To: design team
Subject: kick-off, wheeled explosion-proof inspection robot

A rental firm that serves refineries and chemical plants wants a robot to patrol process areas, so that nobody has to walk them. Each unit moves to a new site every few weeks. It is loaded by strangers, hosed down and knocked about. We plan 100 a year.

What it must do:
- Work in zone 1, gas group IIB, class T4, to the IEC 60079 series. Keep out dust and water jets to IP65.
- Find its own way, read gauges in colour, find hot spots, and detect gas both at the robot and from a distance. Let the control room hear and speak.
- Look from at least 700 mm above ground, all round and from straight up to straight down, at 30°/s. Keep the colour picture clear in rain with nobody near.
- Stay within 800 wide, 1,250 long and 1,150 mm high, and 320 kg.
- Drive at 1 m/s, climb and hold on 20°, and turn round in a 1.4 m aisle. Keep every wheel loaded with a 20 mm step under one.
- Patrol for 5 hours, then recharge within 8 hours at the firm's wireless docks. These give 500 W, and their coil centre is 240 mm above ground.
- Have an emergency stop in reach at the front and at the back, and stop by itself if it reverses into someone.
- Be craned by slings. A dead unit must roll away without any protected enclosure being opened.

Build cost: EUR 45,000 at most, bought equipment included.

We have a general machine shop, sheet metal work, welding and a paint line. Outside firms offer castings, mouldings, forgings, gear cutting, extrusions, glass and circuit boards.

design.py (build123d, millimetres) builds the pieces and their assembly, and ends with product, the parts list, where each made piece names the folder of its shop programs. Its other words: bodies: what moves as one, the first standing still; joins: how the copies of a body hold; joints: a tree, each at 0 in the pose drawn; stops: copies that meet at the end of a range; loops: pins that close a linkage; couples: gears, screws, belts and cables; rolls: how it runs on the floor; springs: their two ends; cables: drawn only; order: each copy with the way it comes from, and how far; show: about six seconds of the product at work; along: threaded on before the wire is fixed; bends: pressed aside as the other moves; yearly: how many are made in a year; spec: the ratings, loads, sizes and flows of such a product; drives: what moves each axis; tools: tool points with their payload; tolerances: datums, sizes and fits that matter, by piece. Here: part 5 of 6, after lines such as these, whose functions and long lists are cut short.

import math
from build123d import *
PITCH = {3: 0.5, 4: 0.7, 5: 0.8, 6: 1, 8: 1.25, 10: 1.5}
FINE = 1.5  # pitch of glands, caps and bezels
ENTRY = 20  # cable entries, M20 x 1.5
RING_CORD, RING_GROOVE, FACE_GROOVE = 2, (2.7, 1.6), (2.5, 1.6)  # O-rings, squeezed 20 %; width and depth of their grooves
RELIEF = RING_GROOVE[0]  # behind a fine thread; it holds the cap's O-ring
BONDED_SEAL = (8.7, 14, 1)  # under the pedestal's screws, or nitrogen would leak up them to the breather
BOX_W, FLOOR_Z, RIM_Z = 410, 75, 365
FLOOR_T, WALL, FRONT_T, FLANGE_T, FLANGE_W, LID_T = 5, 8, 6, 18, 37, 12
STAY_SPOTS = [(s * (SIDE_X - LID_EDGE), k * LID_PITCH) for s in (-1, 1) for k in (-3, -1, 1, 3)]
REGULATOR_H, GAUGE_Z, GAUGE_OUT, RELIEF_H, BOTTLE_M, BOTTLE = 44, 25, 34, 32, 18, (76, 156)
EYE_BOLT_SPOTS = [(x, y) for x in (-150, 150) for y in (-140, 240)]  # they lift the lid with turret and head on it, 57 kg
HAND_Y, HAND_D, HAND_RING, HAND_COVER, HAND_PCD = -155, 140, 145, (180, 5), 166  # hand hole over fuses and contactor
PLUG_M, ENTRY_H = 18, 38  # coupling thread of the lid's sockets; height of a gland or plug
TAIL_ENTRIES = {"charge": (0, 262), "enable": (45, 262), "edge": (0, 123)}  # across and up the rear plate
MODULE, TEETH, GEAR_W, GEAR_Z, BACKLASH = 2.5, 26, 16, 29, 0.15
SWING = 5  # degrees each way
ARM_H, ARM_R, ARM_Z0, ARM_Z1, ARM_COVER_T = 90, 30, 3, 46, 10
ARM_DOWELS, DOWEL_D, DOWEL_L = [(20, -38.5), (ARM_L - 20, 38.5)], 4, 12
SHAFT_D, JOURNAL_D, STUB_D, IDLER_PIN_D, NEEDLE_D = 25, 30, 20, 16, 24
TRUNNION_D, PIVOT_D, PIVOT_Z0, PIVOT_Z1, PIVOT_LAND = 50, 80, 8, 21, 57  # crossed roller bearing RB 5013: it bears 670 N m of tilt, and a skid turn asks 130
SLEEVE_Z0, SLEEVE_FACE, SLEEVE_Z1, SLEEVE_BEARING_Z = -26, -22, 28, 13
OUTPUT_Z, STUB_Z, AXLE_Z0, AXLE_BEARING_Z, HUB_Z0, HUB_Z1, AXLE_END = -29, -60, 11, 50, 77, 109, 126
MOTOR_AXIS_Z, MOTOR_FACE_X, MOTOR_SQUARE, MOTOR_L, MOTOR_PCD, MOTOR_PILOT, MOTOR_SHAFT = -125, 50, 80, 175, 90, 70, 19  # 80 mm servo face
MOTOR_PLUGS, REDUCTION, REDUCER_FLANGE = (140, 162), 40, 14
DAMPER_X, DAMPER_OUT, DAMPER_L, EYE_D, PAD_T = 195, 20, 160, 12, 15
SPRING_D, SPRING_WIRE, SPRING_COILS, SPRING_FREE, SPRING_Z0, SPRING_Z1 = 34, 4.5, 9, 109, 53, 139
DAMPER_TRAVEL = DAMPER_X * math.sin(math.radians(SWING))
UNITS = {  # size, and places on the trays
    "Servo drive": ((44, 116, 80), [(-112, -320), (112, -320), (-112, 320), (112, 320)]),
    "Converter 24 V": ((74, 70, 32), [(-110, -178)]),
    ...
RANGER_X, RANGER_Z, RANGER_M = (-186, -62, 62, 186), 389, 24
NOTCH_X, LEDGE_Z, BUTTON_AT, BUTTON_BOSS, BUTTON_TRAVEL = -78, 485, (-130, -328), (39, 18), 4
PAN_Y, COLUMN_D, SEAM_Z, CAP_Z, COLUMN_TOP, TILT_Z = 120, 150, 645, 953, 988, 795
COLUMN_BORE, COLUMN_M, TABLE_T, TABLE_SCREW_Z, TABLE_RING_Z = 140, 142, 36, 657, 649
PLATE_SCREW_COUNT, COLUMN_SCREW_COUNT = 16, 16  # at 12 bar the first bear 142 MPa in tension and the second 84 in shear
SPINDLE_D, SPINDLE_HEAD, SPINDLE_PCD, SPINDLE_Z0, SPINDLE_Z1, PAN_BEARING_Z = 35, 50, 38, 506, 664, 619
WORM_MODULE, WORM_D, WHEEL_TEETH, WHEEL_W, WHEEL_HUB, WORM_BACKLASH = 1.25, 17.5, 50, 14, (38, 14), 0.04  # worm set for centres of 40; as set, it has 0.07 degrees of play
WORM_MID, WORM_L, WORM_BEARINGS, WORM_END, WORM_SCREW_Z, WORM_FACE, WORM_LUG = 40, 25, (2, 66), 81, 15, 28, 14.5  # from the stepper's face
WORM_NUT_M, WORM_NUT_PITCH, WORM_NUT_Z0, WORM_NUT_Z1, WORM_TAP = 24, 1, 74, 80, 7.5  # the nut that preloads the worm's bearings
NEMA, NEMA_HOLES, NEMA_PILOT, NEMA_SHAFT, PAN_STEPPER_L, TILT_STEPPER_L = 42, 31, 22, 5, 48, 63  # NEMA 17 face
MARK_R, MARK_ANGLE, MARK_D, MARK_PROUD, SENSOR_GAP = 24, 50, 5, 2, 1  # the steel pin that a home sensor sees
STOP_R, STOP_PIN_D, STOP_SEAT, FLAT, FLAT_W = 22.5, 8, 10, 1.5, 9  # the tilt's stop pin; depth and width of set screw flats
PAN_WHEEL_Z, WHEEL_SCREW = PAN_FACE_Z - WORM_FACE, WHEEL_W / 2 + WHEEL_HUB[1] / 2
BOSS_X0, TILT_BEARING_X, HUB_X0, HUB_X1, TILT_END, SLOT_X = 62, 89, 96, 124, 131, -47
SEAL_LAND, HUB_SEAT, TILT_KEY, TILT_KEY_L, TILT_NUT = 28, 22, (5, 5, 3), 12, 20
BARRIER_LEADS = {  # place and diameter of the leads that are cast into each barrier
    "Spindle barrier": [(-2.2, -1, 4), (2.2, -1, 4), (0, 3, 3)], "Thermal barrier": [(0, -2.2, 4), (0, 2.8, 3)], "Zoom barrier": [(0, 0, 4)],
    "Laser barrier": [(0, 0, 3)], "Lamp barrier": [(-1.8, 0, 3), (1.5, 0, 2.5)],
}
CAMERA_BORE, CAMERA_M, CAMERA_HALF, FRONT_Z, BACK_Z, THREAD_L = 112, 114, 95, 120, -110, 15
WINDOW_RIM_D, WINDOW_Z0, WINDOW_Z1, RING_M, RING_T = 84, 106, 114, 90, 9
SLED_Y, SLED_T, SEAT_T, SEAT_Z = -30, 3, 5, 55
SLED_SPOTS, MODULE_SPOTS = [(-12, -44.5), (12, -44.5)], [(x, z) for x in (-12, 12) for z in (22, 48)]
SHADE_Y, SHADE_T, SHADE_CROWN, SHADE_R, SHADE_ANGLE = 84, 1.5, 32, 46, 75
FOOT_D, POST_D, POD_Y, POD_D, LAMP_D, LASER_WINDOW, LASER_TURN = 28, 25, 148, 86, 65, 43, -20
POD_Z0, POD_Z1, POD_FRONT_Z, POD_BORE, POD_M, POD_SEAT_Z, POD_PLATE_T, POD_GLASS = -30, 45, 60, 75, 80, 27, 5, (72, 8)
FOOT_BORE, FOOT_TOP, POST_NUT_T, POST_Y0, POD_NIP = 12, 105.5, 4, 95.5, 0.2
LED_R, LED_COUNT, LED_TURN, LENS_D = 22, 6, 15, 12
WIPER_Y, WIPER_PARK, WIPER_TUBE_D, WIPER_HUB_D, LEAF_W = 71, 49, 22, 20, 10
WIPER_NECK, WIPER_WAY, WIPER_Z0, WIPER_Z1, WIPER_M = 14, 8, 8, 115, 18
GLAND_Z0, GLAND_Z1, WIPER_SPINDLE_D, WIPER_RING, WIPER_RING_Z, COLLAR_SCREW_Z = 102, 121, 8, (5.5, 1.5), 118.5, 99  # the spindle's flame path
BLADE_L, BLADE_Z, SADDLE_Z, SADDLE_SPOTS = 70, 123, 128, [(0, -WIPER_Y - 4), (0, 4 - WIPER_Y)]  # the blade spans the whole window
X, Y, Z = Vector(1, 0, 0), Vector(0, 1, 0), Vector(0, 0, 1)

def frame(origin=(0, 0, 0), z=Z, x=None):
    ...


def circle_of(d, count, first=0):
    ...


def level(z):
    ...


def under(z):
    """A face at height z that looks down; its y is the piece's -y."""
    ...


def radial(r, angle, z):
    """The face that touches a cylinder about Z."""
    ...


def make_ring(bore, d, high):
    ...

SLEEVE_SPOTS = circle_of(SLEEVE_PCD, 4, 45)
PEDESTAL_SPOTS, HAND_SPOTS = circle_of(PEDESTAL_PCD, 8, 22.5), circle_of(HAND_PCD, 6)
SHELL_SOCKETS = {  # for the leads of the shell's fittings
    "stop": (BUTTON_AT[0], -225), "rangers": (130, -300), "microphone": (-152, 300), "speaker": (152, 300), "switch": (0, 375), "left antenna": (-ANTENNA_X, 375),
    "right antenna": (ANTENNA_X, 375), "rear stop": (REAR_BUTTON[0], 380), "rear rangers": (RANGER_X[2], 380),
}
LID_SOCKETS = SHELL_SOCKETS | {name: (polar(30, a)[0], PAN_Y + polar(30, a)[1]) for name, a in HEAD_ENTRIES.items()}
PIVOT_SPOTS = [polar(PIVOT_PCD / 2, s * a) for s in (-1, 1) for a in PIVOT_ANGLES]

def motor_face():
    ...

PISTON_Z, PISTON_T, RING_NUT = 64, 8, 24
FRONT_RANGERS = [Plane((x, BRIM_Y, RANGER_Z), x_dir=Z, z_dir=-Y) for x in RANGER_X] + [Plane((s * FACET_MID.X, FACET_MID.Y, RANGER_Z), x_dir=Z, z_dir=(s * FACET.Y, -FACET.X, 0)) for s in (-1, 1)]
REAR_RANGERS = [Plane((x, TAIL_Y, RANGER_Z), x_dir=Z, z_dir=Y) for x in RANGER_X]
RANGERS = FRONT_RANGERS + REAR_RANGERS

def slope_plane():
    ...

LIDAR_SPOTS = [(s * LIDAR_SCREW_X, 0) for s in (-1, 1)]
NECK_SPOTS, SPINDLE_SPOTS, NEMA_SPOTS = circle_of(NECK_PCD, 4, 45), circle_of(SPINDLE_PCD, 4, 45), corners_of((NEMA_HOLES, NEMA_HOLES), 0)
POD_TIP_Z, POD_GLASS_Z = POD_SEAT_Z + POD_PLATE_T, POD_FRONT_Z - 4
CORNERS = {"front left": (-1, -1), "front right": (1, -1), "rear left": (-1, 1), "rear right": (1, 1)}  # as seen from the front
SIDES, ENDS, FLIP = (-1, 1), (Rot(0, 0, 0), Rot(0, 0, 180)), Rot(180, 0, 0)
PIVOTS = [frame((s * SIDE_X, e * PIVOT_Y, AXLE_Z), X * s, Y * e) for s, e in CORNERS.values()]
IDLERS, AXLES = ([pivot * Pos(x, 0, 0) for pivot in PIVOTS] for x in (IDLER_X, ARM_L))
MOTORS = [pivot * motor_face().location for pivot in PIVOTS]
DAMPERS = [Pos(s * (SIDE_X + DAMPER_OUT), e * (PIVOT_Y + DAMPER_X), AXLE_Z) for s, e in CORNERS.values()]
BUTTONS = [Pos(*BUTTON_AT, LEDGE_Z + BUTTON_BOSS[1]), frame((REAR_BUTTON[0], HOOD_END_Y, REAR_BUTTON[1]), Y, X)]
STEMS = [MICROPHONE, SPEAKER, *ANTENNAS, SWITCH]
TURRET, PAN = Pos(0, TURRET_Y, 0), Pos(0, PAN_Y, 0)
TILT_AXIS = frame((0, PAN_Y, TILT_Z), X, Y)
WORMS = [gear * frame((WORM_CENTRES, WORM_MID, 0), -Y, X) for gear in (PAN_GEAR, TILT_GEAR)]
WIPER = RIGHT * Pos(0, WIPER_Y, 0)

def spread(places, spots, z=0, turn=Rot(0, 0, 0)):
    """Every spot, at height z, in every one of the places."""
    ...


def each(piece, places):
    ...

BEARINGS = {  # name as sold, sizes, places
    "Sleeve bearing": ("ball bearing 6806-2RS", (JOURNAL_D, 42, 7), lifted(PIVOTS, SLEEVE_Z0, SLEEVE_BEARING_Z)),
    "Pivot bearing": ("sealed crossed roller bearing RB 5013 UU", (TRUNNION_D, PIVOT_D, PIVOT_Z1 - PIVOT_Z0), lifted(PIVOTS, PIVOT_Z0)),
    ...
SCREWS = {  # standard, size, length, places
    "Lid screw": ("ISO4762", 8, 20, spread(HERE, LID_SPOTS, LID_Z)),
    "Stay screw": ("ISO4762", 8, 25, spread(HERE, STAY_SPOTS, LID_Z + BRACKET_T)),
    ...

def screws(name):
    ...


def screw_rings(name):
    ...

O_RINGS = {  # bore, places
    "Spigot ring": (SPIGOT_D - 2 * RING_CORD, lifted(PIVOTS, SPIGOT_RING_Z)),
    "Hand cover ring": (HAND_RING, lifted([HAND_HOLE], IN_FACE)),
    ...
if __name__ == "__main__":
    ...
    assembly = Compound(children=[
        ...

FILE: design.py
        *screws("Collar screw"),  # Collar screw
        *screws("Turret screw"),  # Turret screw
        *screws("Lidar screw"),  # Lidar screw
        *screws("Lidar plate screw"),  # Lidar plate screw
        *screws("Tie screw"),  # Tie screw
        *screws("Cap screw"),  # Cap screw
        *screw_rings("Cap screw"),  # Cap screw ring
        *each(make_ring(*BONDED_SEAL), spread([PAN], PEDESTAL_SPOTS, RIM_Z, FLIP)),  # Pedestal seal
        *screws("Pedestal screw"),  # Pedestal screw
        *screws("Plate screw"),  # Plate screw
        *screws("Neck screw"),  # Neck screw
        *screws("Hanger screw"),  # Hanger screw
        *screws("Slip ring screw"),  # Slip ring screw
        *screws("Table screw"),  # Table screw
        *screws("Foot screw"),  # Foot screw
        *screws("Frame screw"),  # Frame screw
        *screws("Column screw"),  # Column screw
        *screw_rings("Column screw"),  # Column screw ring
        *screws("Stepper screw"),  # Stepper screw
        *screws("Bracket screw"),  # Bracket screw
        *screws("Encoder screw"),  # Encoder screw
        *screws("Worm set screw"),  # Worm set screw
        *screws("Wheel set screw"),  # Wheel set screw
        *screws("Sled screw"),  # Sled screw
        *screws("Module screw"),  # Module screw
        *screws("Shade screw"),  # Shade screw
        *screws("Germanium screw"),  # Germanium screw
        *screws("Lamp screw"),  # Lamp screw
        *screws("Spindle set screw"),  # Spindle set screw
        *screws("Arm set screw"),  # Arm set screw
        *screws("Leaf screw"),  # Leaf screw
        *screws("Blade screw"),  # Blade screw
    ])


# ---------------------------------------------------------------- Product
STEEL, S355, SHEET, STAINLESS, ALU, ALU_SHEET = "mild steel S235", "structural steel S355", "steel DC01", "stainless steel 304", "aluminium 6061-T6", "aluminium 5052-H32"
BLACK, ORANGE, POLISHED, ZINC, BRIGHT, DARK = "#1d1f21 paint", "#f26522 paint", "stainless steel", "zinc steel", "aluminium", "blackened steel"


def thread(male, d, z0, z1, pitch=FINE, at=(0, 0)):
    return {"male": male, "d": d, "pitch": pitch, "from": [*at, z0], "to": [*at, z1]}


def tapped(face, spots, m, depth):
    return [{"male": False, "d": m, "pitch": PITCH[m], "from": list(face.from_local_coords((*spot, 0))), "to": list(face.from_local_coords((*spot, -depth)))} for spot in spots]


def made(material, finish, *names, **more):
    return {name: {"folder": name.lower().replace(" ", "_"), "material": material, "finish": finish, **more} for name in names}


def bought(name, what, finish=None, grams=None, **more):
    return {name: {"bought": what, **({"finish": finish} if finish else {}), **({"grams": grams} if grams else {}), **more}}


def sealing_screw(name):
    _, m, length, _ = SCREWS[name]
    what = f"countersunk sealing screw M{m} x {length} with O-ring"
    return bought(name, what, POLISHED, material=STAINLESS, threads=[thread(True, m, -0.62 * m, -length, PITCH[m])]) | bought(f"{name} ring", what, **SEAL)


SERVO = "brushless servo motor 48 V 750 W 3000 rpm, 2.4 N m, with 3.2 N m spring brake and 2500-line encoder"
REDUCER = f"right-angle planetary gearbox {REDUCTION}:1, 80 mm frame, keyed hollow output"
DAMPER = "coil-over shock absorber, 160 between eyes, 34 stroke, with rubber bump stop"
PAN_STEPPER, TILT_STEPPER = f"stepper motor NEMA 17 x {PAN_STEPPER_L}, 0.59 N m, 1.7 A", f"stepper motor NEMA 17 x {TILT_STEPPER_L}, 0.82 N m, 1.7 A"
ENCODER = "modular shaft encoder for 6 mm, 1000 lines, 3.3 V"
GAS = "flameproof catalytic gas detector 24 V 2 W"
STOP = "flameproof emergency stop switch, two NC contacts, latching"
PICKUP = "intrinsically safe microphone 12 V"
SLIP = "capsule slip ring 22 mm, 18 ways of 2 A with two Ethernet lines"
WIPE = "brushless planetary gear motor 16 mm 24 V with encoder and driver, 0.3 N m"
BLADE = f"wiper blade, {BLADE_L} long, on a rocking saddle"
ENTRY_THREAD, STEM_THREAD = [thread(True, ENTRY, 0, -LID_T)], [thread(True, ENTRY, 0, -14)]
SEAL = {"finish": "black rubber", "material": "rubber NBR"}

pieces = {
    **made(STEEL, BLACK, "Floor", "Side plate", "Front plate", "Rear plate", "Bulkhead", "Rim flange", "Tray ledge", "Nose rib", "Corner pad", "Skid", "Nose panel", "Tail panel", "Towing eye"),
    **made(S355, BLACK, "Lifting lug", "Edge bar"),
    **made(SHEET, BLACK, "End cover"),
    **made(ALU, BLACK, "Lid", "Hand cover", "Swing arm", "Thermal mask", "Lamp mask"),
    **made(ALU, BRIGHT, "Pedestal", "Pan plate", "Pan neck", "Turntable", "Frame foot", "Tilt frame", "Arm cover", "Tie post", "Lidar plate", "Lamp plate"),
    **made(ALU, BRIGHT, "Worm bracket", threads=[thread(False, WORM_NUT_M, WORM_END, WORM_END - WORM_TAP, WORM_NUT_PITCH)]),
    **made("brass C360", "brass", "Worm nut", threads=[thread(True, WORM_NUT_M, WORM_NUT_Z0, WORM_NUT_Z1, WORM_NUT_PITCH)]),
    **made(ALU_SHEET, BRIGHT, "Front tray", "Rear tray", "Sled", "Backing washer", "Germanium plate"),
    **made("steel C45", DARK, "Wheel hub", "Eye sleeve"),  # black zinc, for the weather
    **made("steel C45", DARK, "Sleeve", threads=[thread(True, TRUNNION_D, SLEEVE_Z1, PIVOT_Z1 - 1 + RELIEF)]),
    **made("steel C45", DARK, "Pivot nut", threads=[thread(False, TRUNNION_D, PIVOT_Z1, SLEEVE_Z1)]),
    **made(STEEL, DARK, "Pivot plate"),
    **made("alloy steel 42CrMo4", DARK, "Drive shaft", "Drive flange"),
    **made("alloy steel 42CrMo4", DARK, "Axle", threads=[thread(True, ENTRY, AXLE_END, HUB_Z1 + 2.5)]),
    **made("case-hardening steel 16MnCr5", "steel", "Gear", "Idler"),
    **made("phosphor bronze", "bronze", "Wiper nose", threads=[thread(True, WIPER_M, GLAND_Z0 + 1, WIPER_Z1 + POD_NIP - RELIEF)]),
    **made("stainless spring steel 301", POLISHED, "Wiper arm", flexible=True),
    **made("spring steel", "#5c1410 paint", "Spring"),
    **made(SHEET, BLACK, "Rim half"),
    **made(S355, ORANGE, "Fender", "Fender bracket"),
    **made(STEEL, ZINC, "Shell stay", "Hood angle", "Hanger"),
    **made(ALU_SHEET, ORANGE, "Deck", "Rear deck", "Fascia", "Step cover", "Front hood", "Slope plate", "Notch tray", "Notch cheek", "Rear hood", "Hood front", "Hood back", "Hatch", "Roof hatch", "Hood collar"),
    **made(ALU_SHEET, BLACK, "Turret trim"),
    **made(ALU, ORANGE, "Turret", "Turret cap"),
    **made(ALU, ORANGE, "Button boss", threads=[thread(False, RANGER_M, BUTTON_BOSS[1], 0)]),
    **made(STAINLESS, POLISHED, "Spindle", "Tilt boss", "Camera hub", "Sled seat", "Shade post", "Sunshade", "Wiper spindle", "Wiper hub", "Hub washer", "Purge pipe"),
    **made(STAINLESS, POLISHED, "Tilt shaft", threads=[thread(True, TILT_NUT, s * TILT_END, s * HUB_X1, 1) for s in SIDES]),
    **made(STAINLESS, POLISHED, "Post foot", "Wiper foot", threads=[thread(True, ENTRY, FOOT_TOP, SHADE_Y + RELIEF)]),
    **made(STAINLESS, POLISHED, "Wiper tube", threads=[thread(False, WIPER_M, WIPER_Z1, WIPER_Z1 - THREAD_L)]),
    **made(STAINLESS, POLISHED, "Hub nut", threads=[thread(False, ENTRY, 0, 22)]),
    **made(STAINLESS, POLISHED, "Column", threads=[thread(False, COLUMN_M, CAP_Z - RELIEF, CAP_Z - THREAD_L)]),
    **made(STAINLESS, POLISHED, "Column cap", threads=[thread(True, COLUMN_M, CAP_Z - THREAD_L, CAP_Z - RELIEF)]),
    **made(STAINLESS, POLISHED, "Camera tube", threads=[thread(False, CAMERA_M, s * (CAMERA_HALF - RELIEF), s * (CAMERA_HALF - THREAD_L)) for s in SIDES]),
    **made(STAINLESS, POLISHED, "Bezel", threads=[thread(True, CAMERA_M, CAMERA_HALF - THREAD_L, CAMERA_HALF - RELIEF), thread(False, RING_M, WINDOW_Z0 - RING_T - 2, WINDOW_Z0)]),
    **made("brass C360", "brass", "Window ring", threads=[thread(True, RING_M, WINDOW_Z0, WINDOW_Z0 - RING_T)]),
    **made(STAINLESS, POLISHED, "Camera back", threads=[thread(True, CAMERA_M, THREAD_L - CAMERA_HALF, RELIEF - CAMERA_HALF)]),
    # The pods are of polished, anodised aluminium, since they stand far off the tilt axis.
    **made(ALU, BRIGHT, "Pod post", threads=[thread(False, ENTRY, POST_Y0, POD_Y - POD_BORE / 2 - 1)]),
    **made(ALU, BRIGHT, "Pod cup", threads=[thread(False, POD_M, POD_Z1 - RELIEF, POD_TIP_Z)]),
    **made(ALU, BRIGHT, "Lamp front", "Laser front", threads=[thread(True, POD_M, POD_TIP_Z, POD_Z1 + POD_NIP - RELIEF)]),
    **made("FR4", "green", "Control board", "Head board"),
    **made("FR4", "black", "Lamp board"),
    **bought("Earthing strap", "antistatic earthing strap 25 x 4", "black rubber", material="rubber NR"),
    **bought("Strap washer", "ISO7089 M6"),
    **bought("Pedestal seal", "bonded sealing washer M8, 8.7 x 14 x 1, with NBR lip", ZINC, material=STEEL),
    **bought("Lid cord", "O-ring 735 x 3, NBR", **SEAL),
    **bought("Glass gasket", "flat gasket 130 x 138 x 3, NBR", **SEAL),
    **bought("Gland", "flameproof cable gland M20 x 1.5 with sealing washer", "brass", 110, material="brass", threads=ENTRY_THREAD),
    **bought("Conduit elbow", "flameproof conduit elbow M20 x 1.5 with cable seal and sealing washer", POLISHED, 120, threads=ENTRY_THREAD),
    **bought("Purge valve", "self-closing gas filling valve M20 x 1.5 with cap, sealing washer and push-in outlet for an 8 mm hose", DARK, 60, threads=ENTRY_THREAD),
    **bought("Blanking plug", "blanking plug M20 x 1.5 with sealing washer", DARK, 45, threads=ENTRY_THREAD),
    **bought("Purge controller", "flameproof purge controller to IEC 60079-2, 12 V 1 W, M20 x 1.5 with sealing washer: latching trip, key reset, purge timer, pressure sensor, "
             "two enable contacts and RS-485, all intrinsically safe", "#27476e paint", 650, threads=ENTRY_THREAD),
    **bought("Eye bolt", "lifting eye bolt DIN 580 M10, 230 kg, with sealing washer", ZINC, 110, threads=[thread(True, 10, 0, -17, PITCH[10])]),
    **bought("Safety edge", "intrinsically safe safety edge 700 x 26 x 40 on its rail, with NC contact chain", "black rubber", 700),
    **bought("Hub bush", "wrapped PTFE-lined plain bush 40 x 44 x 20", "bronze", material="phosphor bronze"),
    **bought("Pressure switch", "flameproof twin pressure switch M20 x 1.5 with sealing washer, opens under 5 mbar, 60 V 1 A", POLISHED, 90, threads=ENTRY_THREAD),
    **bought("Relief valve", "relief valve M20 x 1.5 with spark arrester, sealing washer and intrinsically safe flow switch, opens at 250 mbar", POLISHED, 120, threads=ENTRY_THREAD),
    **bought("Regulator", "two-stage bottle regulator with gauge and intrinsically safe pressure transmitter, 110 bar to 30 mbar, outlet M20 x 1.5 with sealing washer", "brass", 510,
             threads=[*ENTRY_THREAD, thread(False, BOTTLE_M, REGULATOR_H, REGULATOR_H - 16)]),
    **bought("Nitrogen bottle", "nitrogen bottle 0.5 l, 110 bar, with self-closing valve M18 x 1.5", "black paint", 800, threads=[thread(True, BOTTLE_M, 0, -14)]),
    **bought("Lid socket", "flameproof keyed bulkhead socket M20 x 1.5, gas-tight, with sealing washer", POLISHED, 45, threads=[*ENTRY_THREAD, thread(True, PLUG_M, 20, 6, 1)]),
    **bought("Lead plug", "flameproof keyed cable plug with coupling nut M18 x 1", POLISHED, 45, threads=[thread(False, PLUG_M, 8, 20, 1)]),
    **bought("Charge receiver", "potted wireless charge receiver 58 V 500 W, with a two-pole output relay in its potting and an intrinsically safe enable loop", "dark grey plastic", 2200),
    **bought("Gas detector", GAS, "#e8761c paint", 800),
    **bought("Detector window", GAS, "#55595c plastic", 40),
    **bought("Detector head", GAS, POLISHED, 220),
    **bought("Detector union", GAS, POLISHED, 30),
    **bought("Detector plug", GAS, POLISHED, 10),
    **{name: {"bought": f"ORING {bore}x{RING_CORD}"} for name, (bore, _) in O_RINGS.items()},
    **bought("Shaft seal", "radial shaft seal 30 x 42 x 7", **SEAL),
    **bought("Hub seal", "radial shaft seal 30 x 47 x 7", **SEAL),
    **bought("Pan seal", "radial shaft seal 50 x 62 x 7", **SEAL),
    **bought("Tilt seal", "radial shaft seal 28 x 37 x 6", **SEAL),
    **bought("Spindle circlip", "circlip DIN 471 35 x 1.5", DARK, material="spring steel", flexible=True),
    **bought("Reducer key", "parallel key DIN 6885 A 6 x 6 x 28", "steel", material="steel C45"),
    **bought("Pinion key", "parallel key DIN 6885 A 8 x 7 x 14", "steel", material="steel C45"),
    **bought("Gear key", "parallel key DIN 6885 A 8 x 7 x 18", "steel", material="steel C45"),
    **bought("Hub key", "parallel key DIN 6885 A 8 x 7 x 25", "steel", material="steel C45"),
    **bought("Tilt key", "parallel key DIN 6885 A 5 x 5 x 12", "steel", material=STAINLESS),
    **bought("Tilt nut", "shaft nut KM4, M20 x 1", "steel", 19, threads=[thread(False, TILT_NUT, 0, 6, 1)]),
    **bought("Reducer case", REDUCER, BRIGHT, 3600, threads=tapped(level(SLEEVE_FACE), SLEEVE_SPOTS, 8, REDUCER_FLANGE)
             + tapped(Plane(motor_face().origin, x_dir=Z, z_dir=X), circle_of(MOTOR_PCD, 4, 45), 6, 14)),
    **bought("Reducer output", REDUCER, "steel", 500),
    **bought("Reducer input", REDUCER, "steel", 270),
    **bought("Servo stator", SERVO, "black paint", 2600),
    **bought("Servo rotor", SERVO, "steel", 900),
    **bought("Arm dowel", f"ISO2338 {DOWEL_D}x{DOWEL_L}"),
    **bought("Bracket dowel", f"ISO2338 {DOWEL_D}x{DOWEL_L}"),
    **bought("Plate dowel", f"ISO2338 {DOWEL_D}x{DOWEL_L}"),
    **bought("Frame washer", "ISO7089 M5"),
    **bought("Rim nut", "ISO4032 M6", POLISHED),
    **bought("Home pin", f"ISO2338 {MARK_D}x{WHEEL_W + MARK_PROUD}"),
    **bought("Stop pin", f"hardened dowel pin ISO 8734 {STOP_PIN_D} x 40", "steel", material="bearing steel 100Cr6"),
    **bought("Idler pin", "hardened, ground bearing pin 16 g6 x 40", "steel", material="bearing steel 100Cr6"),
    **bought("Needle bearing", "needle roller bearing NK 16/16", "steel", 22),
    **bought("Tyre", "solid antistatic tyre 286 x 80 with wire beads, for a split rim", "#1b1b1a rubber", material="rubber NR"),
    **bought("Damper body", DAMPER, DARK, 170, threads=[thread(True, RING_NUT, 40, SPRING_Z0 + 10)]),
    **bought("Preload ring", "lock nut M24 x 1.5", DARK, 12, threads=[thread(False, RING_NUT, 0, 5)]),
    **bought("Damper rod", DAMPER, DARK, 100),
    **bought("Bump stop", DAMPER, **SEAL),
    **bought("Battery", "potted lithium iron phosphate battery 48 V 50 Ah with protection board, thermistor, two folding handles,"
             " and an intrinsically safe enable loop and 12 V 1 W outlet", "#27476e paint", 24000),
    **bought("Servo drive", "servo drive 48 V, 20 A rated, 30 A peak, CAN, with inrush limiter and brake output", "dark grey paint", 450),
    **bought("Converter 24 V", "DC-DC converter 48 V to 24 V 240 W", BRIGHT, 300),
    **bought("Converter 12 V", "DC-DC converter 48 V to 12 V 120 W", BRIGHT, 300),
    **bought("Contactor", "DC contactor 100 A with auxiliary contact, coil 24 V 6 W", "black plastic", 250),
    **bought("Fuse holder", "two-way fuse holder with 80 A and 15 A fuses", "black plastic", 90),
    **bought("Bus block", "three-pole distribution block 125 A with four 25 A branch fuses", "grey plastic", 150),
    **bought("Edge relay", "isolating safety relay 24 V 2 W, with an intrinsically safe input to IEC 60079-11 and force-guided 6 A contacts", "blue plastic", 150),
    **bought("Computer", "fanless industrial computer 12 V 35 W with terminated CAN, isolated RS-485, audio and inertial sensor", "dark grey paint", 1400),
    **bought("Ethernet switch", "Ethernet switch, five ports, 12 V 3 W", "dark grey paint", 200),
    **bought("Radio", "two-antenna wireless bridge 12 V 6 W", "light grey paint", 200),
    **bought("Lidar interface", "lidar interface box, joins 12 V and Ethernet in one lead, 2 A fuse", "black plastic", 60),
    **bought("Zener barrier", "three-channel Zener barrier 12 V 100 mA for a microphone and an RS-485 pair, earthed by its foot", "blue plastic", 80),
    **bought("Charge fuse", "fuse holder with 15 A fuse, 80 V DC", "black plastic", 40),
    **bought("Antenna isolator", "twin intrinsically safe RF isolator 5.8 GHz", BRIGHT, 90),
    **bought("Blower", "radial blower 12 V 2 W", "black plastic", 45),
    **bought("Board spacer", "nylon spacer 3.2 x 6 x 6", "white plastic", material="PA6"),
    **bought("Mask spacer", "nylon spacer 3.2 x 6 x 10", "white plastic", material="PA6"),
    **bought("Hatch nut", "CLINCH M4"),
    **bought("Collar nut", "CLINCH M4"),
    **bought("Trim nut", "CLINCH M3"),
    **bought("Cable clip", "self-adhesive cable clip for 6 mm", "black plastic", material="PA6"),
    **bought("Ranger", "encapsulated ultrasonic sensor M24, 24 V, RS-485", "#e4e4e2 plastic", 45, threads=[thread(True, RANGER_M, 0, -30)]),
    **bought("Ranger nut", "lock nut M24 x 1.5", POLISHED, 12, threads=[thread(False, RANGER_M, 0, 5)]),
    **bought("Stop nut", "lock nut M24 x 1.5", POLISHED, 12, threads=[thread(False, RANGER_M, 0, 5)]),
    **bought("Stem nut", "lock nut M20 x 1.5", POLISHED, 10, threads=[thread(False, ENTRY, 0, 5)]),
    **bought("Post nut", "thin lock nut M20 x 1.5", POLISHED, 6, threads=[thread(False, ENTRY, 0, POST_NUT_T)]),
    **bought("Post washer", "shim washer DIN 988 20 x 28 x 1", POLISHED, material=STAINLESS),
    **bought("Stop switch", STOP, POLISHED, 110, threads=[thread(True, RANGER_M, 0, -48)]),
    **bought("Stop mushroom", STOP, POLISHED, 60),
    **bought("Microphone stem", PICKUP, POLISHED, 60, threads=STEM_THREAD),
    **bought("Microphone", PICKUP, "black plastic", 120),
    **bought("Speaker", "flameproof loudspeaker 8 ohm 10 W", POLISHED, 600, threads=STEM_THREAD),
    **bought("Antenna", "glass-fibre rod antenna 5.8 GHz on a spring foot", "#77736f plastic", 150, threads=STEM_THREAD),
    **bought("Main switch", "flameproof key switch 60 V 2 A: off, on and a sprung reset", "black plastic", 90, threads=STEM_THREAD),
    **bought("Lidar", "16-line lidar 12 V 8 W", "#16324a plastic", 830, threads=tapped(under(0), LIDAR_SPOTS, 6, 9)),
    **bought("Lidar glass", "toughened glass tube 138 x 8, infrared-coated", "#16324a glass", material="glass"),
    **bought("Breather", "sintered flameproof breather M8", POLISHED, 15, threads=[thread(True, 8, 0, -10, PITCH[8])]),
    **bought("Slip ring stator", SLIP, "black plastic", 35),
    **bought("Slip ring rotor", SLIP, "brass", 12),
    **bought("Rotor bush", "rubber sleeve 10 x 14 x 10", **SEAL),
    **bought("Worm", f"case-hardened, ground worm, module {WORM_MODULE}, one start, its ends finished to order", "steel", material="case-hardening steel 16MnCr5",
             threads=tapped(radial(6.75, -90, WORM_SCREW_Z), [(0, 0)], 3, 4.25)),
    **bought("Worm wheel", f"throated worm wheel, module {WORM_MODULE}, {WHEEL_TEETH} teeth, bored and drilled to order", "bronze", material="phosphor bronze",
             threads=tapped(radial(WHEEL_HUB[0] / 2, 90, -WHEEL_SCREW), [(0, 0)], 8, (WHEEL_HUB[0] - SHAFT_D) / 2)),
    **bought("Encoder case", ENCODER, "black plastic", 14),
    **bought("Encoder disc", ENCODER, "black plastic", 2),
    **bought("Pan stepper", PAN_STEPPER, "black paint", 310, threads=tapped(level(0), NEMA_SPOTS, 3, 5.5)),
    **bought("Pan stepper rotor", PAN_STEPPER, "steel", 80),
    **bought("Tilt stepper", TILT_STEPPER, "black paint", 420, threads=tapped(level(0), NEMA_SPOTS, 3, 5.5)),
    **bought("Tilt stepper rotor", TILT_STEPPER, "steel", 110),
    **bought("Home sensor", "inductive sensor M8 x 1, flush, 2 mm range, NPN, 24 V", POLISHED, 15, threads=[thread(True, 8, 0, -45, 1)]),
    **bought("Sensor nut", "ISO4035 M8x1"),
    **bought("Window", "toughened glass window 84 x 14, stepped", "#2c2f33 glass", material="glass"),
    **bought("Germanium window", "germanium window 44 x 6, hard-carbon coated", "#9fa0d8 glass", 48, material="glass"),
    **bought("Laser window", "toughened glass disc 72 x 8, infrared-coated", "#7fa6b8 glass", material="glass"),
    **bought("Lamp window", "toughened glass disc 72 x 8", "clear", material="glass"),
    **bought("Thermal camera", "network thermal camera module 384 x 288, 24 V 3 W", "black plastic", 180, threads=tapped(Plane((0, SLED_Y, 0), x_dir=X, z_dir=-Y), MODULE_SPOTS, 3, 6)),
    **bought("Zoom camera", "network zoom camera module 1080p 30x, 24 V 6 W, with lamp and wiper outputs", "black plastic", 320,
             threads=tapped(Plane((0, SLED_Y, 0), x_dir=X, z_dir=-Y), MODULE_SPOTS, 3, 6)),
    **bought("Laser detector", "remote laser methane detector module 24 V 3 W with terminated CAN", "black plastic", 260),
    **bought("LED lens", "LED collimator lens 12 mm, frosted", "#e6e8b4 plastic", material="PC"),
    **bought("Wiper motor", WIPE, POLISHED, 55),
    **bought("Wiper shaft", WIPE, POLISHED, 5),
    **{name: {"bought": f"flameproof line bushing, epoxy, with leads of {', '.join(f'{d:g}' for *_, d in leads)} mm cast in", "finish": "black plastic", "grams": 5} for name, leads in BARRIER_LEADS.items()},
    **bought("Wiper ring", f"ORING {WIPER_RING[0]}x{WIPER_RING[1]}"),
    **bought("Wiper blade", BLADE, "black rubber", material="rubber EPDM"),
    **bought("Blade back", BLADE, POLISHED, material=STAINLESS, threads=tapped(level(SADDLE_Z), SADDLE_SPOTS, 3, 4.5)),
    **{name: {"bought": f"{standard} M{m}x{length}", "finish": DARK if name in ("Lamp screw", "Trim screw") else POLISHED} for name, (standard, m, length, _) in SCREWS.items() if standard != "sealing"},
    **sealing_screw("Sleeve screw"),
    **sealing_screw("Cap screw"),
    **sealing_screw("Column screw"),
    **{f"{name} {ring}": {"bought": sold, "finish": "steel"} for name, (sold, *_) in BEARINGS.items() for ring in ("inner", "outer")},
}


def named(name, count, k=0):
    """The k-th set of so many copies."""
    return [f"{name}-{k * count + n}" for n in range(1, count + 1)]


def nth(k, *names):
    """Copy k, counted from 0, of each of the pieces."""
    return [f"{name}-{k + 1}" for name in names]


def all_of(name):
    return named(name, len(SCREWS[name][3]))


def spot(place, *local):
    return [round(v, 3) for v in (place * Pos(*(local or (0, 0, 0)))).position]


def way(place, axis=Z):
    return [round(v, 6) for v in (place * Pos(axis)).position - place.position]


def hinge(name, on, moves, place, **more):
    return {"name": name, "type": "hinge", "on": on, "moves": moves, "at": spot(place), "axis": way(place), **more}


def join(how, first, *others):
    return [[other, first, how] for other in others]


def put(copies, side=Z, travel=60):
    return {"put": [copies] if isinstance(copies, str) else list(copies), "from": list(side), "travel": travel}


def lead(copies, *moves):
    """Put in by several moves, given from its place outward."""
    return {"put": [copies] if isinstance(copies, str) else list(copies), "path": [list(move) for move in moves]}


def group(name, first, *steps):
    return {"group": name, "steps": [{"put": [first] if isinstance(first, str) else first}, *steps]}


def driven(name, count=None, k=0):
    """Steps that drive a set of screws, each along its axis."""
    standard, _, length, places = SCREWS[name]
    sides = {}
    for copy in named(name, count or len(places), k):
        n = int(copy.rpartition("-")[2]) - 1
        sides.setdefault(tuple(way(places[n])), []).extend([copy, *nth(n, f"{name} ring") * (standard == "sealing")])
    return [put(copies, side, length + 2) for side, copies in sides.items()]


def bearing(name, k):
    return nth(k, f"{name} inner", f"{name} outer")


def seated(name, k, shaft, housing):
    return [[*nth(k, f"{name} inner"), shaft, "press"], [*nth(k, f"{name} outer"), housing, "press"]]


bodies, joins, joints, couples, loops, stops, springs, drives, order = {"frame": []}, [], [], [], [], [], [], [], []

# The box is MIG welded with continuous seams, then its flange is machined, and it is leak-tested.
# Dowels and home pins are m6 in H7 holes and set with retaining compound; their join is called a press
joins += join("weld", "Floor-1", *named("Side plate", 2), "Front plate-1", "Rear plate-1", *named("Bulkhead", 2), "Skid-1")
joins += join("weld", "Rim flange-1", *named("Side plate", 2), "Front plate-1", "Rear plate-1", *named("Lifting lug", 4))
joins += join("weld", "Front plate-1", *named("Nose rib", 2)) + join("weld", "Rear plate-1", *named("Nose rib", 2, 1))
for side in named("Side plate", 2):
    joins += join("weld", side, "Front plate-1", "Rear plate-1", *named("Bulkhead", 2))
order += [{"put": ["Floor-1"]}, put("Skid-1", -Z), put(named("Bulkhead", 2)), put("Side plate-1", -X), put("Side plate-2", X),
          put(["Front plate-1", "Rear plate-1"], Z, 280),
          put("Rim flange-1"), put(named("Nose rib", 2), -Y), put(named("Nose rib", 2, 1), Y)]
for k, (s, e) in enumerate(CORNERS.values()):
    joins += join("weld", f"Side plate-{1 + (s > 0)}", *nth(k, "Corner pad", "Lifting lug", "Towing eye", "Tray ledge"))
    order += [put(nth(k, "Corner pad", "Lifting lug", "Towing eye"), X * s), lead(nth(k, "Tray ledge"), X * -40 * s, Z * 200)]
order += [put("Conduit elbow-1", -X), put("Blanking plug-1", X), put(named("Gland", 1 + len(TAIL_ENTRIES))[1:], Y)]

for k, (corner, (s, e)) in enumerate(CORNERS.items()):
    out, along, pivot = X * s, Y * e, PIVOTS[k]
    sleeve, shaft, arm, cover, axle, idler, pinion, gear = *nth(k, "Sleeve", "Drive shaft", "Swing arm", "Arm cover", "Axle", "Idler"), f"Gear-{k + 1}", f"Gear-{k + 5}"
    (low_eye, high_eye), (low_screw, high_screw), rims = named("Eye sleeve", 2, k), named("Eye screw", 2, k), named("Rim half", 2, k)
    bodies |= {
        f"{corner} arm": [*nth(k, "Swing arm", "Pivot plate", "Arm cover", "Idler pin", "Hub seal", "Pivot bearing outer", "Pinion bearing outer", "Axle bearing outer", "Wheel bearing outer"),
                          *named("Arm dowel", 2, k), *named("Arm screw", 8, k), *named("Pivot screw", len(PIVOT_SPOTS), k), low_eye, low_screw],
        f"{corner} wheel": [*nth(k, "Axle", "Gear key", "Hub key", "Hub washer", "Wheel hub", "Hub bush", "Drive flange", "Hub nut", "Nut set screw", "Tyre", "Axle bearing inner", "Wheel bearing inner"),
                            gear, *rims, *named("Drive screw", 3, k), *named("Wheel bolt", 4, k), *named("Rim bolt", 6, k), *named("Rim nut", 6, k)],
        f"{corner} idler": nth(k, "Idler", "Needle bearing"),
        f"{corner} shaft": [*nth(k, "Drive shaft", "Reducer key", "Pinion key", "Reducer output", "Pinion bearing inner"), pinion, *named("Sleeve bearing inner", 2, k)],
        f"{corner} rotor": nth(k, "Servo rotor", "Reducer input"),
        f"{corner} damper": [*nth(k, "Damper body"), *named("Preload ring", 2, k)],
        f"{corner} rod": nth(k, "Damper rod", "Bump stop"),
    }
    joints += [
        hinge(f"{corner} arm", "frame", f"{corner} arm", pivot * Pos(0, 0, (PIVOT_Z0 + PIVOT_Z1) / 2), range=[-SWING, SWING]),
        hinge(f"{corner} wheel", f"{corner} arm", f"{corner} wheel", AXLES[k] * Pos(0, 0, AXLE_BEARING_Z)),
        hinge(f"{corner} idler", f"{corner} arm", f"{corner} idler", IDLERS[k] * Pos(0, 0, GEAR_Z + GEAR_W / 2)),
        hinge(f"{corner} shaft", f"{corner} arm", f"{corner} shaft", pivot * Pos(0, 0, ARM_Z1)),
        hinge(f"{corner} rotor", "frame", f"{corner} rotor", MOTORS[k]),
        hinge(f"{corner} damper", f"{corner} arm", f"{corner} damper", DAMPERS[k] * frame(z=X)),
        {"name": f"{corner} rod", "type": "slide", "on": f"{corner} damper", "moves": f"{corner} rod", "at": spot(DAMPERS[k], 0, 0, PISTON_Z), "axis": [0, 0, 1],
         "range": [-DAMPER_TRAVEL, DAMPER_TRAVEL]},
    ]
    loops += [{"between": [f"{corner} rod", "frame"], "at": spot(DAMPERS[k], 0, 0, DAMPER_L), "axis": [1, 0, 0]}]
    stops += [{"joint": f"{corner} arm", "at": at, "between": nth(k, "Damper rod", "Damper body")} for at in (-SWING, SWING)]
    springs += [{"copy": f"Spring-{k + 1}", "from": [f"{corner} damper", spot(DAMPERS[k], 0, 0, SPRING_Z0)], "to": [f"{corner} rod", spot(DAMPERS[k], 0, 0, SPRING_Z1)]}]
    couples += [
        {"follows": f"{corner} idler", "drive": f"{corner} wheel", "ratio": -1, "between": [idler, gear]},
        {"follows": f"{corner} shaft", "drive": f"{corner} idler", "ratio": -1, "between": [pinion, idler]},
        {"follows": f"{corner} rotor", "drive": f"{corner} shaft", "ratio": REDUCTION, "between": nth(k, "Reducer input", "Reducer output"), "unit": True},
    ]
    drives += [{"joint": f"{corner} wheel", "by": nth(k, "Servo stator", "Servo rotor"), "rated": 84, "peak": 125, "speed": 450, "brake": True}]
    joins += seated("Sleeve bearing", 2 * k, shaft, sleeve) + seated("Sleeve bearing", 2 * k + 1, shaft, sleeve)
    joins += seated("Pivot bearing", k, sleeve, arm) + seated("Pinion bearing", k, shaft, cover) + seated("Wheel bearing", k, axle, cover)
    # Gear and both bearings are pressed onto the axle on the bench; the small bearing then slides into the arm's blind seat, and is set with medium retaining compound.
    joins += join("press", axle, *nth(k, "Axle bearing inner")) + join("glue", arm, *nth(k, "Axle bearing outer"))
    joins += join("press", sleeve, *nth(k, "Shaft seal"))
    joins += join("press", shaft, pinion) + join("press", axle, gear) + join("press", idler, *nth(k, "Needle bearing")) + join("press", *nth(k, "Wheel hub", "Hub bush"))
    # The arm is packed with grease for life, and its cover is bedded in liquid gasket, which isn't drawn
    joins += join("press", arm, *nth(k, "Idler pin"), *named("Arm dowel", 2, k)) + join("press", cover, *nth(k, "Hub seal")) + join("weld", *nth(k, "Fender bracket", "Fender"))
    order += [
        group(f"{corner} sleeve", sleeve, put(bearing("Sleeve bearing", 2 * k), -out), put(bearing("Sleeve bearing", 2 * k + 1), out), put(shaft, -out, 90), put(nth(k, "Shaft seal"), out),
              put(nth(k, "Reducer key", "Pinion key"), along, 20), put(nth(k, "Spigot ring"), out)),
        lead(f"@{corner} sleeve", -out * 92, Z * 300),
        group(f"{corner} gear motor", nth(k, "Reducer case", "Reducer output", "Reducer input"), put(nth(k, "Servo stator", "Servo rotor"), along), *driven("Motor screw", 4, k)),
        lead(f"@{corner} gear motor", -out * 42, Z * 300), *driven("Sleeve screw", 4, k),
        group(f"{corner} arm", arm, put(bearing("Pivot bearing", k), -out), put(nth(k, "Pivot plate"), -out), *driven("Pivot screw", len(PIVOT_SPOTS), k),
              put([*nth(k, "Idler pin"), *named("Arm dowel", 2, k)], out)),
        put(f"@{corner} arm", out), put(nth(k, "Pivot nut"), out), put(pinion, out),
        group(f"{corner} idler", idler, put(nth(k, "Needle bearing"), out)), put(f"@{corner} idler", out),
        group(f"{corner} axle", axle, put(nth(k, "Gear key"), along, 20), put(gear, -out), put(bearing("Wheel bearing", k), out, 90), put(bearing("Axle bearing", k), -out)),
        put(f"@{corner} axle", out), put(bearing("Pinion bearing", k), out), put(cover, out, 100), *driven("Arm screw", 8, k), put(nth(k, "Hub seal"), out, 70),
        group(f"{corner} damper", nth(k, "Damper body", "Damper rod", "Bump stop"), put(nth(k, "Spring"), -Z, 160), *(put(ring, -Z, 70) for ring in named("Preload ring", 2, k)),
              put([low_eye, high_eye], out)),
        put(f"@{corner} damper", out), *driven("Eye screw", 2, k), put(nth(k, "Hub washer"), out), put(nth(k, "Hub key"), along, 20),
        group(f"{corner} hub", *nth(k, "Wheel hub"), put(nth(k, "Hub bush"), out), put(nth(k, "Drive flange"), out)), put(f"@{corner} hub", out), put(nth(k, "Hub nut"), out),
        *driven("Nut set screw", 1, k), *driven("Drive screw", 3, k),
        group(f"{corner} fender", *nth(k, "Fender"), put(nth(k, "Fender bracket"))), put(f"@{corner} fender", out), *driven("Fender screw", 2, k),
    ]

for k, name in enumerate(("Front tray", "Rear tray")):
    order += [group(name.lower(), f"{name}-1", put(nth(k, "Blower"), -Z), *driven("Blower screw", 2, k)), put(f"@{name.lower()}", Z, 190)]
order += [put("Battery-1", Z, 300), *driven("Battery screw"), *driven("Tray screw"),
          put([copy for name, (_, spots) in UNITS.items() for copy in named(name, len(spots))], Z, 180), *driven("Unit screw"),
          put(named("Board spacer", 4), Z, 180), put("Control board-1", Z, 180), *driven("Board screw", 4), put("Lid cord-1")]

# Lid, with turret and pedestal. The glass is cemented into the cap, and the two lift off the lidar as one.
joins += join("glue", "Lidar glass-1", "Turret cap-1") + join("glue", "Turret-1", "Purge pipe-1") + join("press", "Pedestal-1", "Plate dowel-1")

order += [
    group("turret", "Turret-1", put("Purge pipe-1")),
    group("lid", "Lid-1", put(["Gland-1", *named("Lid socket", len(LID_SOCKETS)), "Purge valve-1", "Pressure switch-1", "Relief valve-1", "Regulator-1", "Purge controller-1"]),
          put(named("Eye bolt", len(EYE_BOLT_SPOTS))),
          put(["Foot ring-1", "Pedestal ring-1", "Hand cover ring-1"]), put("@turret"), *driven("Turret screw"),
          put("Pedestal-1"), put(named("Pedestal seal", len(PEDESTAL_SPOTS)), -Z, 10), *driven("Pedestal screw"), put("Plate dowel-1")),
    put("@lid"), *driven("Lid screw"), put(named("Shell stay", len(STAY_SPOTS))), *driven("Stay screw"), put(["Hand cover-1", "Nitrogen bottle-1"]), *driven("Hand cover screw"),
    group("lidar", "Lidar plate-1", put("Lidar-1"), *driven("Lidar screw")), group("dome", "Turret cap-1", put("Lidar glass-1", -Z)),
    *driven("Tie screw"), put(named("Tie post", 3)), put("@lidar", Z, 100), *driven("Lidar plate screw"), put("Glass gasket-1", Z, 90), put("@dome", Z, 90), *driven("Cap screw"),
]

# Pan and tilt drives; worms and wheels are greased for life, and set to the least play before their screws are tightened.
# The steppers give 0.39 and 0.5 N m at speed, and 0.59 and 0.7 at rest, x 50 x 0.36; the worms lock themselves. The cameras ask 3.7 N m of the tilt.
for k, (name, carrier, rated, peak) in enumerate((("pan", "frame", 7, 10), ("tilt", "column", 9, 12))):
    worm, bracket, axis, across = *nth(k, "Worm", "Worm bracket"), Vector(way(WORMS[k])), Vector(way(WORMS[k], Y))
    stepper = nth(0, f"{name.title()} stepper", f"{name.title()} stepper rotor")
    bodies[f"{name} worm"] = [*nth(k, "Worm", "Worm set screw", "Encoder disc"), stepper[1], *named("Worm bearing inner", 2, k)]
    joints += [hinge(f"{name} worm", carrier, f"{name} worm", WORMS[k] * Pos(0, 0, WORM_MID))]
    couples += [{"follows": f"{name} worm", "drive": name, "ratio": WHEEL_TEETH, "between": nth(k, "Worm", "Worm wheel")}]
    drives += [{"joint": name, "by": stepper, "rated": rated, "peak": peak, "speed": 30}]
    joins += seated("Worm bearing", 2 * k, worm, bracket) + seated("Worm bearing", 2 * k + 1, worm, bracket) + join("press", bracket, *nth(k, "Bracket dowel"))
    joins += join("press", *nth(k, "Worm wheel", "Home pin")) + join("press", *nth(k, "Worm", "Encoder disc"))
    order += [group(f"{name} drive", bracket, put(bearing("Worm bearing", 2 * k + 1), axis), put(worm, -axis, 95), put(bearing("Worm bearing", 2 * k), -axis),
                    put(stepper, -axis), *driven("Stepper screw", 4, k), put(nth(k, "Worm nut"), axis, 20), *driven("Worm set screw", 1, k),
                    put(nth(k, "Encoder case", "Encoder disc"), axis, 20), *driven("Encoder screw", 2, k))]
bodies["column"] = [
    *nth(0, "Spindle", "Spindle circlip", "Worm wheel", "Wheel set screw", "Slip ring rotor", "Rotor bush", "Turntable", "Frame foot", "Tilt frame", "Tilt stepper", "Column", "Column cap"),
    *nth(0, "Home pin", "Spindle ring", "Table ring", "Cap ring", "Spindle barrier"),
    *nth(1, "Worm bracket", "Worm nut", "Bracket dowel", "Encoder case", "Home sensor", "Head board"), *named("Sensor nut", 2, 1), *named("Frame washer", 3), *named("Column screw ring", COLUMN_SCREW_COUNT),
    *(copy for name in ("Table screw", "Foot screw", "Frame screw", "Column screw") for copy in all_of(name)),
    *named("Pan bearing inner", 2), *named("Tilt bearing outer", 2), *named("Tilt boss", 2), *named("Tilt seal", 2), *named("Worm bearing outer", 2, 1), *named("Encoder screw", 2, 1),
    *named("Bracket screw", 2, 1), *named("Stepper screw", 4, 1), *named("Board spacer", 4, 2), *named("Board screw", 4, 2),
]
bodies["cameras"] = [
    *nth(0, "Tilt shaft", "Stop pin", "Window", "Thermal mask", "Germanium window", "Germanium plate", "Thermal camera", "Zoom camera", "Post foot", "Wiper foot", "Laser front",
         "Laser window", "Laser detector", "Lamp front", "Lamp window", "Lamp mask", "Lamp plate", "Lamp board", "Wiper tube", "Wiper motor", "Wiper nose",
         "Thermal barrier", "Zoom barrier", "Laser barrier", "Lamp barrier"),
    *nth(1, "Worm wheel", "Wheel set screw", "Home pin"), *named("LED lens", LED_COUNT), *named("Camera ring", 4), *named("Post nut", 4),
    *(copy for name in ("Tilt bearing inner", "Tilt key", "Tilt nut", "Camera hub", "Camera tube", "Bezel", "Window ring", "Camera back", "Sled", "Sled seat", "Shade post", "Sunshade",
                        "Post washer", "Pod post", "Pod cup", "Pod ring", "Mask spacer") for copy in named(name, 2)),
    *(copy for name in ("Sled screw", "Module screw", "Shade screw", "Germanium screw", "Lamp screw") for copy in all_of(name)),
]
bodies["wiper"] = [*nth(0, "Wiper shaft", "Wiper spindle", "Wiper ring", "Wiper hub", "Wiper arm", "Wiper blade", "Blade back", "Spindle set screw", "Arm set screw"),
                   *all_of("Leaf screw"), *all_of("Blade screw")]
joints = [hinge("pan", "frame", "column", PAN * Pos(0, 0, PAN_BEARING_Z), range=[-180, 180]), hinge("tilt", "column", "cameras", TILT_AXIS, range=[-90, 90]), *joints,
          hinge("wiper", "cameras", "wiper", WIPER * Pos(0, 0, WIPER_Z1), range=[0, 2 * WIPER_PARK])]
for k, name in enumerate(("stop button", "rear stop button")):
    pair = nth(k, "Stop mushroom", "Stop switch")
    bodies[name] = pair[:1]
    joints += [{"name": name, "type": "slide", "on": "frame", "moves": name, "at": spot(BUTTONS[k]), "axis": way(BUTTONS[k], -Z), "range": [0, BUTTON_TRAVEL], "holds_by": pair}]
    stops += [{"joint": name, "at": at, "between": pair} for at in (0, BUTTON_TRAVEL)]
drives += [{"joint": "wiper", "by": ["Wiper motor-1", "Wiper shaft-1"], "rated": 0.3, "peak": 0.6, "speed": 120}]
joins += seated("Pan bearing", 0, "Spindle-1", "Pan neck-1") + seated("Pan bearing", 1, "Spindle-1", "Pan neck-1")
joins += join("press", "Pan neck-1", "Pan seal-1") + join("snap", "Spindle-1", "Spindle circlip-1") + join("press", "Rotor bush-1", "Spindle-1", "Slip ring rotor-1")
order += [
    group("hanger", "Hanger-1", put("Home sensor-1", -Z), put("Sensor nut-1", -Z, 20), put("Sensor nut-2", Z, 35)),
    group("pan wheel", "Worm wheel-1", put("Home pin-1")),
    group("spindle", "Spindle-1", put(bearing("Pan bearing", 1), -Z, 130)),
]
# The head is built and tested on the bench, and comes off the robot as one.
# The spindle goes into the neck by a tube on its upper bearing's outer ring. Its head then stands on the anvil while the lower bearing is pressed on by both rings, and the seal follows over a fitting sleeve.
bench = [
    put("Plate ring-1", -Z), put("Foot ring-2"), put("Pan neck-1"), *driven("Neck screw"), put("Breather-1", -X),
    put("@spindle", Z, 150), put(bearing("Pan bearing", 0), -Z, 70), put("Pan seal-1"), put("Spindle circlip-1", -Z, 70),
    put("@pan wheel", -Z), *driven("Wheel set screw", 1), put("@pan drive", Y, 100), put("Bracket dowel-1", -Z), *driven("Bracket screw", 2),
    put("Rotor bush-1", -Z), put("@hanger", -Z, 80), *driven("Hanger screw"), put(["Slip ring stator-1", "Slip ring rotor-1"], -Z), *driven("Slip ring screw"),
    put(named("Board spacer", 4, 1), -Y), lead("Head board-1", -Y * 1.5, -Z * 90), *driven("Board screw", 4, 1),
]

# Column, cameras and pods; they are TIG welded, and their windows are cemented.
joins += join("weld", "Column-1", *named("Tilt boss", 2)) + join("press", "Worm wheel-2", "Stop pin-1")
joins += join("weld", "Wiper tube-1", "Wiper foot-1", "Camera tube-2") + join("glue", "Bezel-1", "Thermal mask-1") + join("glue", "Bezel-2", "Window-1")
joins += join("glue", "Thermal mask-1", "Germanium window-1") + join("glue", "Laser front-1", "Laser window-1") + join("glue", "Lamp front-1", "Lamp window-1")
joins += join("glue", "Lamp mask-1", *named("LED lens", LED_COUNT)) + join("glue", "Turntable-1", "Spindle barrier-1")
bench += [
    put("Spindle ring-1"), put("Turntable-1"), put("Table ring-1"), *driven("Table screw"), put("Spindle barrier-1"), put("@tilt frame"), put(named("Frame washer", 3)),
    put("@column", Z, 270), *driven("Column screw"),
    lead("@tilt wheel", -Y * 18, Z * 220), put("Tilt shaft-1", X, 270), *driven("Wheel set screw", 1, 1), *driven("Frame screw"),
]
order += [
    group("tilt frame", "Frame foot-1", put(named("Board spacer", 4, 2)), put("Head board-2"), *driven("Board screw", 4, 2), put("Tilt frame-1"), *driven("Foot screw"),
          put("Home sensor-2", X), put("Sensor nut-3", X), put("Sensor nut-4", -X), put("@tilt drive", -X), put("Bracket dowel-2", -X), *driven("Bracket screw", 2, 1)),
    group("column", "Column-1", put("Tilt boss-1", -X), put("Tilt boss-2", X),
          *(put(copies, X * s) for k, s in enumerate(SIDES) for copies in (bearing("Tilt bearing", k), nth(k, "Tilt seal")))),
    group("tilt wheel", "Worm wheel-2", put(["Stop pin-1", "Home pin-2"], X)),
    group("laser front", "Laser front-1", put("Laser window-1", Y), put("Pod ring-1", Y)),
    group("lamp front", "Lamp front-1", put("Lamp window-1", Y), put("Pod ring-2", Y)),
    group("lamp", "Lamp mask-1", put([*named("LED lens", LED_COUNT), *named("Mask spacer", 2)], Y), put("Lamp board-1", Y), put("Lamp plate-1", Y), *driven("Lamp screw")),
    group("thermal window", "Thermal mask-1", put("Germanium window-1", Y), put("Germanium plate-1", Y), *driven("Germanium screw")),
    group("wiper foot", "Wiper foot-1", put("Wiper tube-1", -Y)),
    group("wiper drive", ["Wiper motor-1", "Wiper shaft-1"], put("Wiper spindle-1", -Y), *driven("Spindle set screw"), put("Wiper ring-1", -Y)),
]
HEAD_SIDES = [(-1, "left", "Thermal camera-1", "Post foot-1", "Laser detector-1", "@laser front", "@thermal window", "Thermal barrier-1", "Laser barrier-1"),
              (1, "right", "Zoom camera-1", "Wiper foot-1", "@lamp", "@lamp front", "Window-1", "Zoom barrier-1", "Lamp barrier-1")]
for k, (s, name, module, foot, insert, front, window, shaft_barrier, post_barrier) in enumerate(HEAD_SIDES):
    tube, boss, seat = nth(k, "Camera tube", "Tilt boss", "Sled seat")
    # The shaft slides through the inner rings, which are set with retaining compound.
    joins += join("glue", "Tilt shaft-1", *nth(k, "Tilt bearing inner"), shaft_barrier) + join("press", boss, *nth(k, "Tilt bearing outer", "Tilt seal"))
    joins += join("weld", tube, *nth(k, "Camera hub", "Shade post"), foot, seat) + join("weld", *nth(k, "Pod cup", "Pod post")) + join("glue", foot, post_barrier)
    front_ring, back_ring = named("Camera ring", 2, k)
    order += [
        group(f"{name} sled", *nth(k, "Sled"), put(module), *driven("Module screw", 4, k)),
        group(f"{name} pod", *nth(k, "Pod cup"), put(nth(k, "Pod post"), -Z), put(insert, -Y, 70), put(front, -Y)),
        group(f"{name} bezel", *nth(k, "Bezel"), put(window, Y), put(nth(k, "Window ring"), Y), put(front_ring, Y)),
        group(f"{name} back", *nth(k, "Camera back"), put(back_ring, -Y)),
        group(f"{name} camera", tube, put(nth(k, "Camera hub"), X * -s), put("@wiper foot" if s > 0 else foot), put(nth(k, "Shade post")), put(seat, -Y),
              *([put("@wiper drive", -Y, 100), put("Wiper nose-1", -Y)] if s > 0 else []), lead(post_barrier, -Z * 20, Y * 140),
              put(nth(k, "Sunshade")), *driven("Shade screw", 1, k), put(nth(k, "Post washer")), *(put(nut) for nut in named("Post nut", 2, k)), put(f"@{name} pod")),
    ]
    bench += [put(shaft_barrier, X * s), put(f"@{name} camera", X * s), lead(nth(k, "Tilt key"), X * 22 * s, Y * 140), lead(nth(k, "Tilt nut"), X * 10 * s, Y * 140),
              put(f"@{name} sled", -Y, 110), *driven("Sled screw", 2, k), put(f"@{name} back", Y), put(f"@{name} bezel", -Y)]
order += [
    group("wiper", "Wiper hub-1", put("Wiper arm-1", -Y), *driven("Leaf screw"), put(["Wiper blade-1", "Blade back-1"], Y), *driven("Blade screw")),
    group("cap", "Column cap-1", put("Cap ring-1", -Z)),
    group("head", "Pan plate-1", *bench, put("@wiper", -Y, 30), *driven("Arm set screw"), put("@cap")),
    put(named("Lead plug", len(LID_SOCKETS))[len(SHELL_SOCKETS):], Z, 200), put("@head", Z, 150),
    *(lead(named("Plate screw", PLATE_SCREW_COUNT // 2, k), Z * 22, Y * 150 * s) for k, s in enumerate((1, -1))),  # in under the cameras
]

# Each shell is TIG welded, dressed and powder coated as one. For service both come off with the head in place, and the lid is hoisted by its eye bolts with turret and head on it.
joins += join("weld", "Deck-1", *nth(0, "Fascia", "Step cover", "Front hood", "Slope plate", "Hood front")) + join("weld", "Fascia-1", "Step cover-1")
joins += join("weld", "Slope plate-1", *nth(0, "Front hood", "Notch tray", "Notch cheek")) + join("weld", "Notch tray-1", *nth(0, "Front hood", "Notch cheek", "Button boss"))
joins += join("weld", "Hood front-1", "Front hood-1") + join("weld", "Rear deck-1", "Rear hood-1", "Hood back-1") + join("weld", "Hood back-1", "Rear hood-1")
joins += join("press", "Rear hood-1", *named("Hatch nut", 8), *named("Collar nut", 4))
joins += join("press", "Front hood-1", *named("Hatch nut", 4, 2)) + join("press", "Slope plate-1", *named("Trim nut", 3)) + join("glue", "Deck-1", "Cable clip-1")


def ranger_steps(faces):
    return [step for n, face in enumerate(RANGERS) if face in faces for step in (put(nth(n, "Ranger"), face.z_dir, 35), put(nth(n, "Ranger nut"), -face.z_dir, 29))]


order += [
    group("front shell", "Deck-1", lead("Fascia-1", -Z * 80), put("Hood front-1"), put("Front hood-1"), put("Notch tray-1", -Y, 150), put("Notch cheek-1"), put("Slope plate-1"),
          put("Step cover-1"), put("Button boss-1"), put(named("Hatch nut", 4, 2), -Z, 10), put(named("Trim nut", 3), -slope_plane().z_dir, 10), put("Turret trim-1"), *driven("Trim screw"),
          put("Cable clip-1", -Z), *ranger_steps(FRONT_RANGERS), put(nth(0, "Stop switch", "Stop mushroom"))),
    group("rear shell", "Rear deck-1", put("Rear hood-1"), put("Hood back-1", Y), put(named("Hatch nut", 4), X, 10), put(named("Hatch nut", 4, 1), -X, 10), put(named("Collar nut", 4), -Z, 10),
          *ranger_steps(REAR_RANGERS), put(nth(1, "Stop switch", "Stop mushroom"), Y), put("Stop nut-1", -Y, 50),
          put(["Microphone stem-1", "Microphone-1"], -X), put("Speaker-1", X), put(named("Antenna", 2)), put("Main switch-1", Y),
          *(put(copy, -Vector(way(place)), 15) for n, place in enumerate(STEMS) for copy in nth(n, "Backing washer", "Stem nut"))),
    put("@front shell", Z, 320), put(named("Hood angle", 2), Z, 60), *driven("Hood screw", 2), put("@rear shell", Y, 500), *driven("Shell screw"), *driven("Hood screw", 2, 1),
    lead("Hood collar-1", Z * 8, -Y * 120), *driven("Collar screw"),
    # The fittings' leads are plugged in through the hatches.
    *(lead(plug, Z * 45, (-x, HAND_Y - y, 0), Z * 160) if y < 0 else lead(plug, Z * 70, X * (260 if x >= 0 else -260))
      for plug, (x, y) in zip(named("Lead plug", len(SHELL_SOCKETS)), SHELL_SOCKETS.values())),
    put("Hatch-1", -X), put("Hatch-2", X), put("Roof hatch-1"), *driven("Hatch screw"),
]

# Nose, tail and wheels; the panels are plug welded to their covers.
joins += join("weld", "End cover-1", "Nose panel-1") + join("weld", "End cover-2", "Tail panel-1")
order += [group("nose", "End cover-1", put("Nose panel-1", -Y)), put("@nose", -Y, 120), group("tail", "End cover-2", put("Tail panel-1", Y)), put("@tail", Y, 120), *driven("Cover screw"),
          put(nth(0, "Gas detector", "Detector window", "Detector head", "Detector union", "Detector plug"), -Y), *driven("Detector screw"),
          put("Charge receiver-1", Y), *driven("Receiver screw"), put("Edge bar-1", Y), put("Safety edge-1", Y), *driven("Edge screw"), *driven("Rail screw"),
          put("Earthing strap-1", -Z), put("Strap washer-1", -Z), *driven("Strap screw")]
for k, (s, e) in enumerate(CORNERS.values()):
    inner, outer = named("Rim half", 2, k)
    # The halves are pressed into the tyre and bolted together on the bench, so a wheel is changed as one.
    order += [group(f"wheel {k + 1}", *nth(k, "Tyre"), put(inner, X * -s), put(outer, X * s), *driven("Rim bolt", 6, k), put(named("Rim nut", 6, k), X * s, 20)),
              put(f"@wheel {k + 1}", X * s, 100), *driven("Wheel bolt", 4, k)]


def cable(d, colour, *corners):
    """Straight runs with rounded corners; a body's name among the corners carries those after it."""
    body, marks = "frame", []
    for corner in corners:
        if isinstance(corner, str):
            body = corner
        else:
            marks.append((body, Vector(corner)))
    ways = [(b - a).normalized() for (_, a), (_, b) in zip(marks, marks[1:])]
    through = [(*marks[0], ways[0])]
    for (body, corner), before, after in zip(marks[1:], ways, ways[1:]):
        reach = 3.4 * d * math.tan(math.radians(before.get_angle(after)) / 2)
        through += [(body, corner - before * reach, before), (body, corner + after * reach, after)] if reach > 0.1 else [(body, corner, after)]
    through.append((*marks[-1], ways[-1]))
    finish = colour if colour == POLISHED else f"{colour} rubber"
    return {"d": d, "finish": finish, "through": [[body, [round(v, 2) for v in at], [round(v, 4) for v in heading]] for body, at, heading in through]}


def arch(start, z, *over):
    """Corners that rise or drop from a terminal to a level, and run on over the (x, y) given; the last may be a terminal."""
    return [start, *((x, y, z) for x, y, *_ in (start, *over)), *(end for end in over[-1:] if len(end) == 3)]
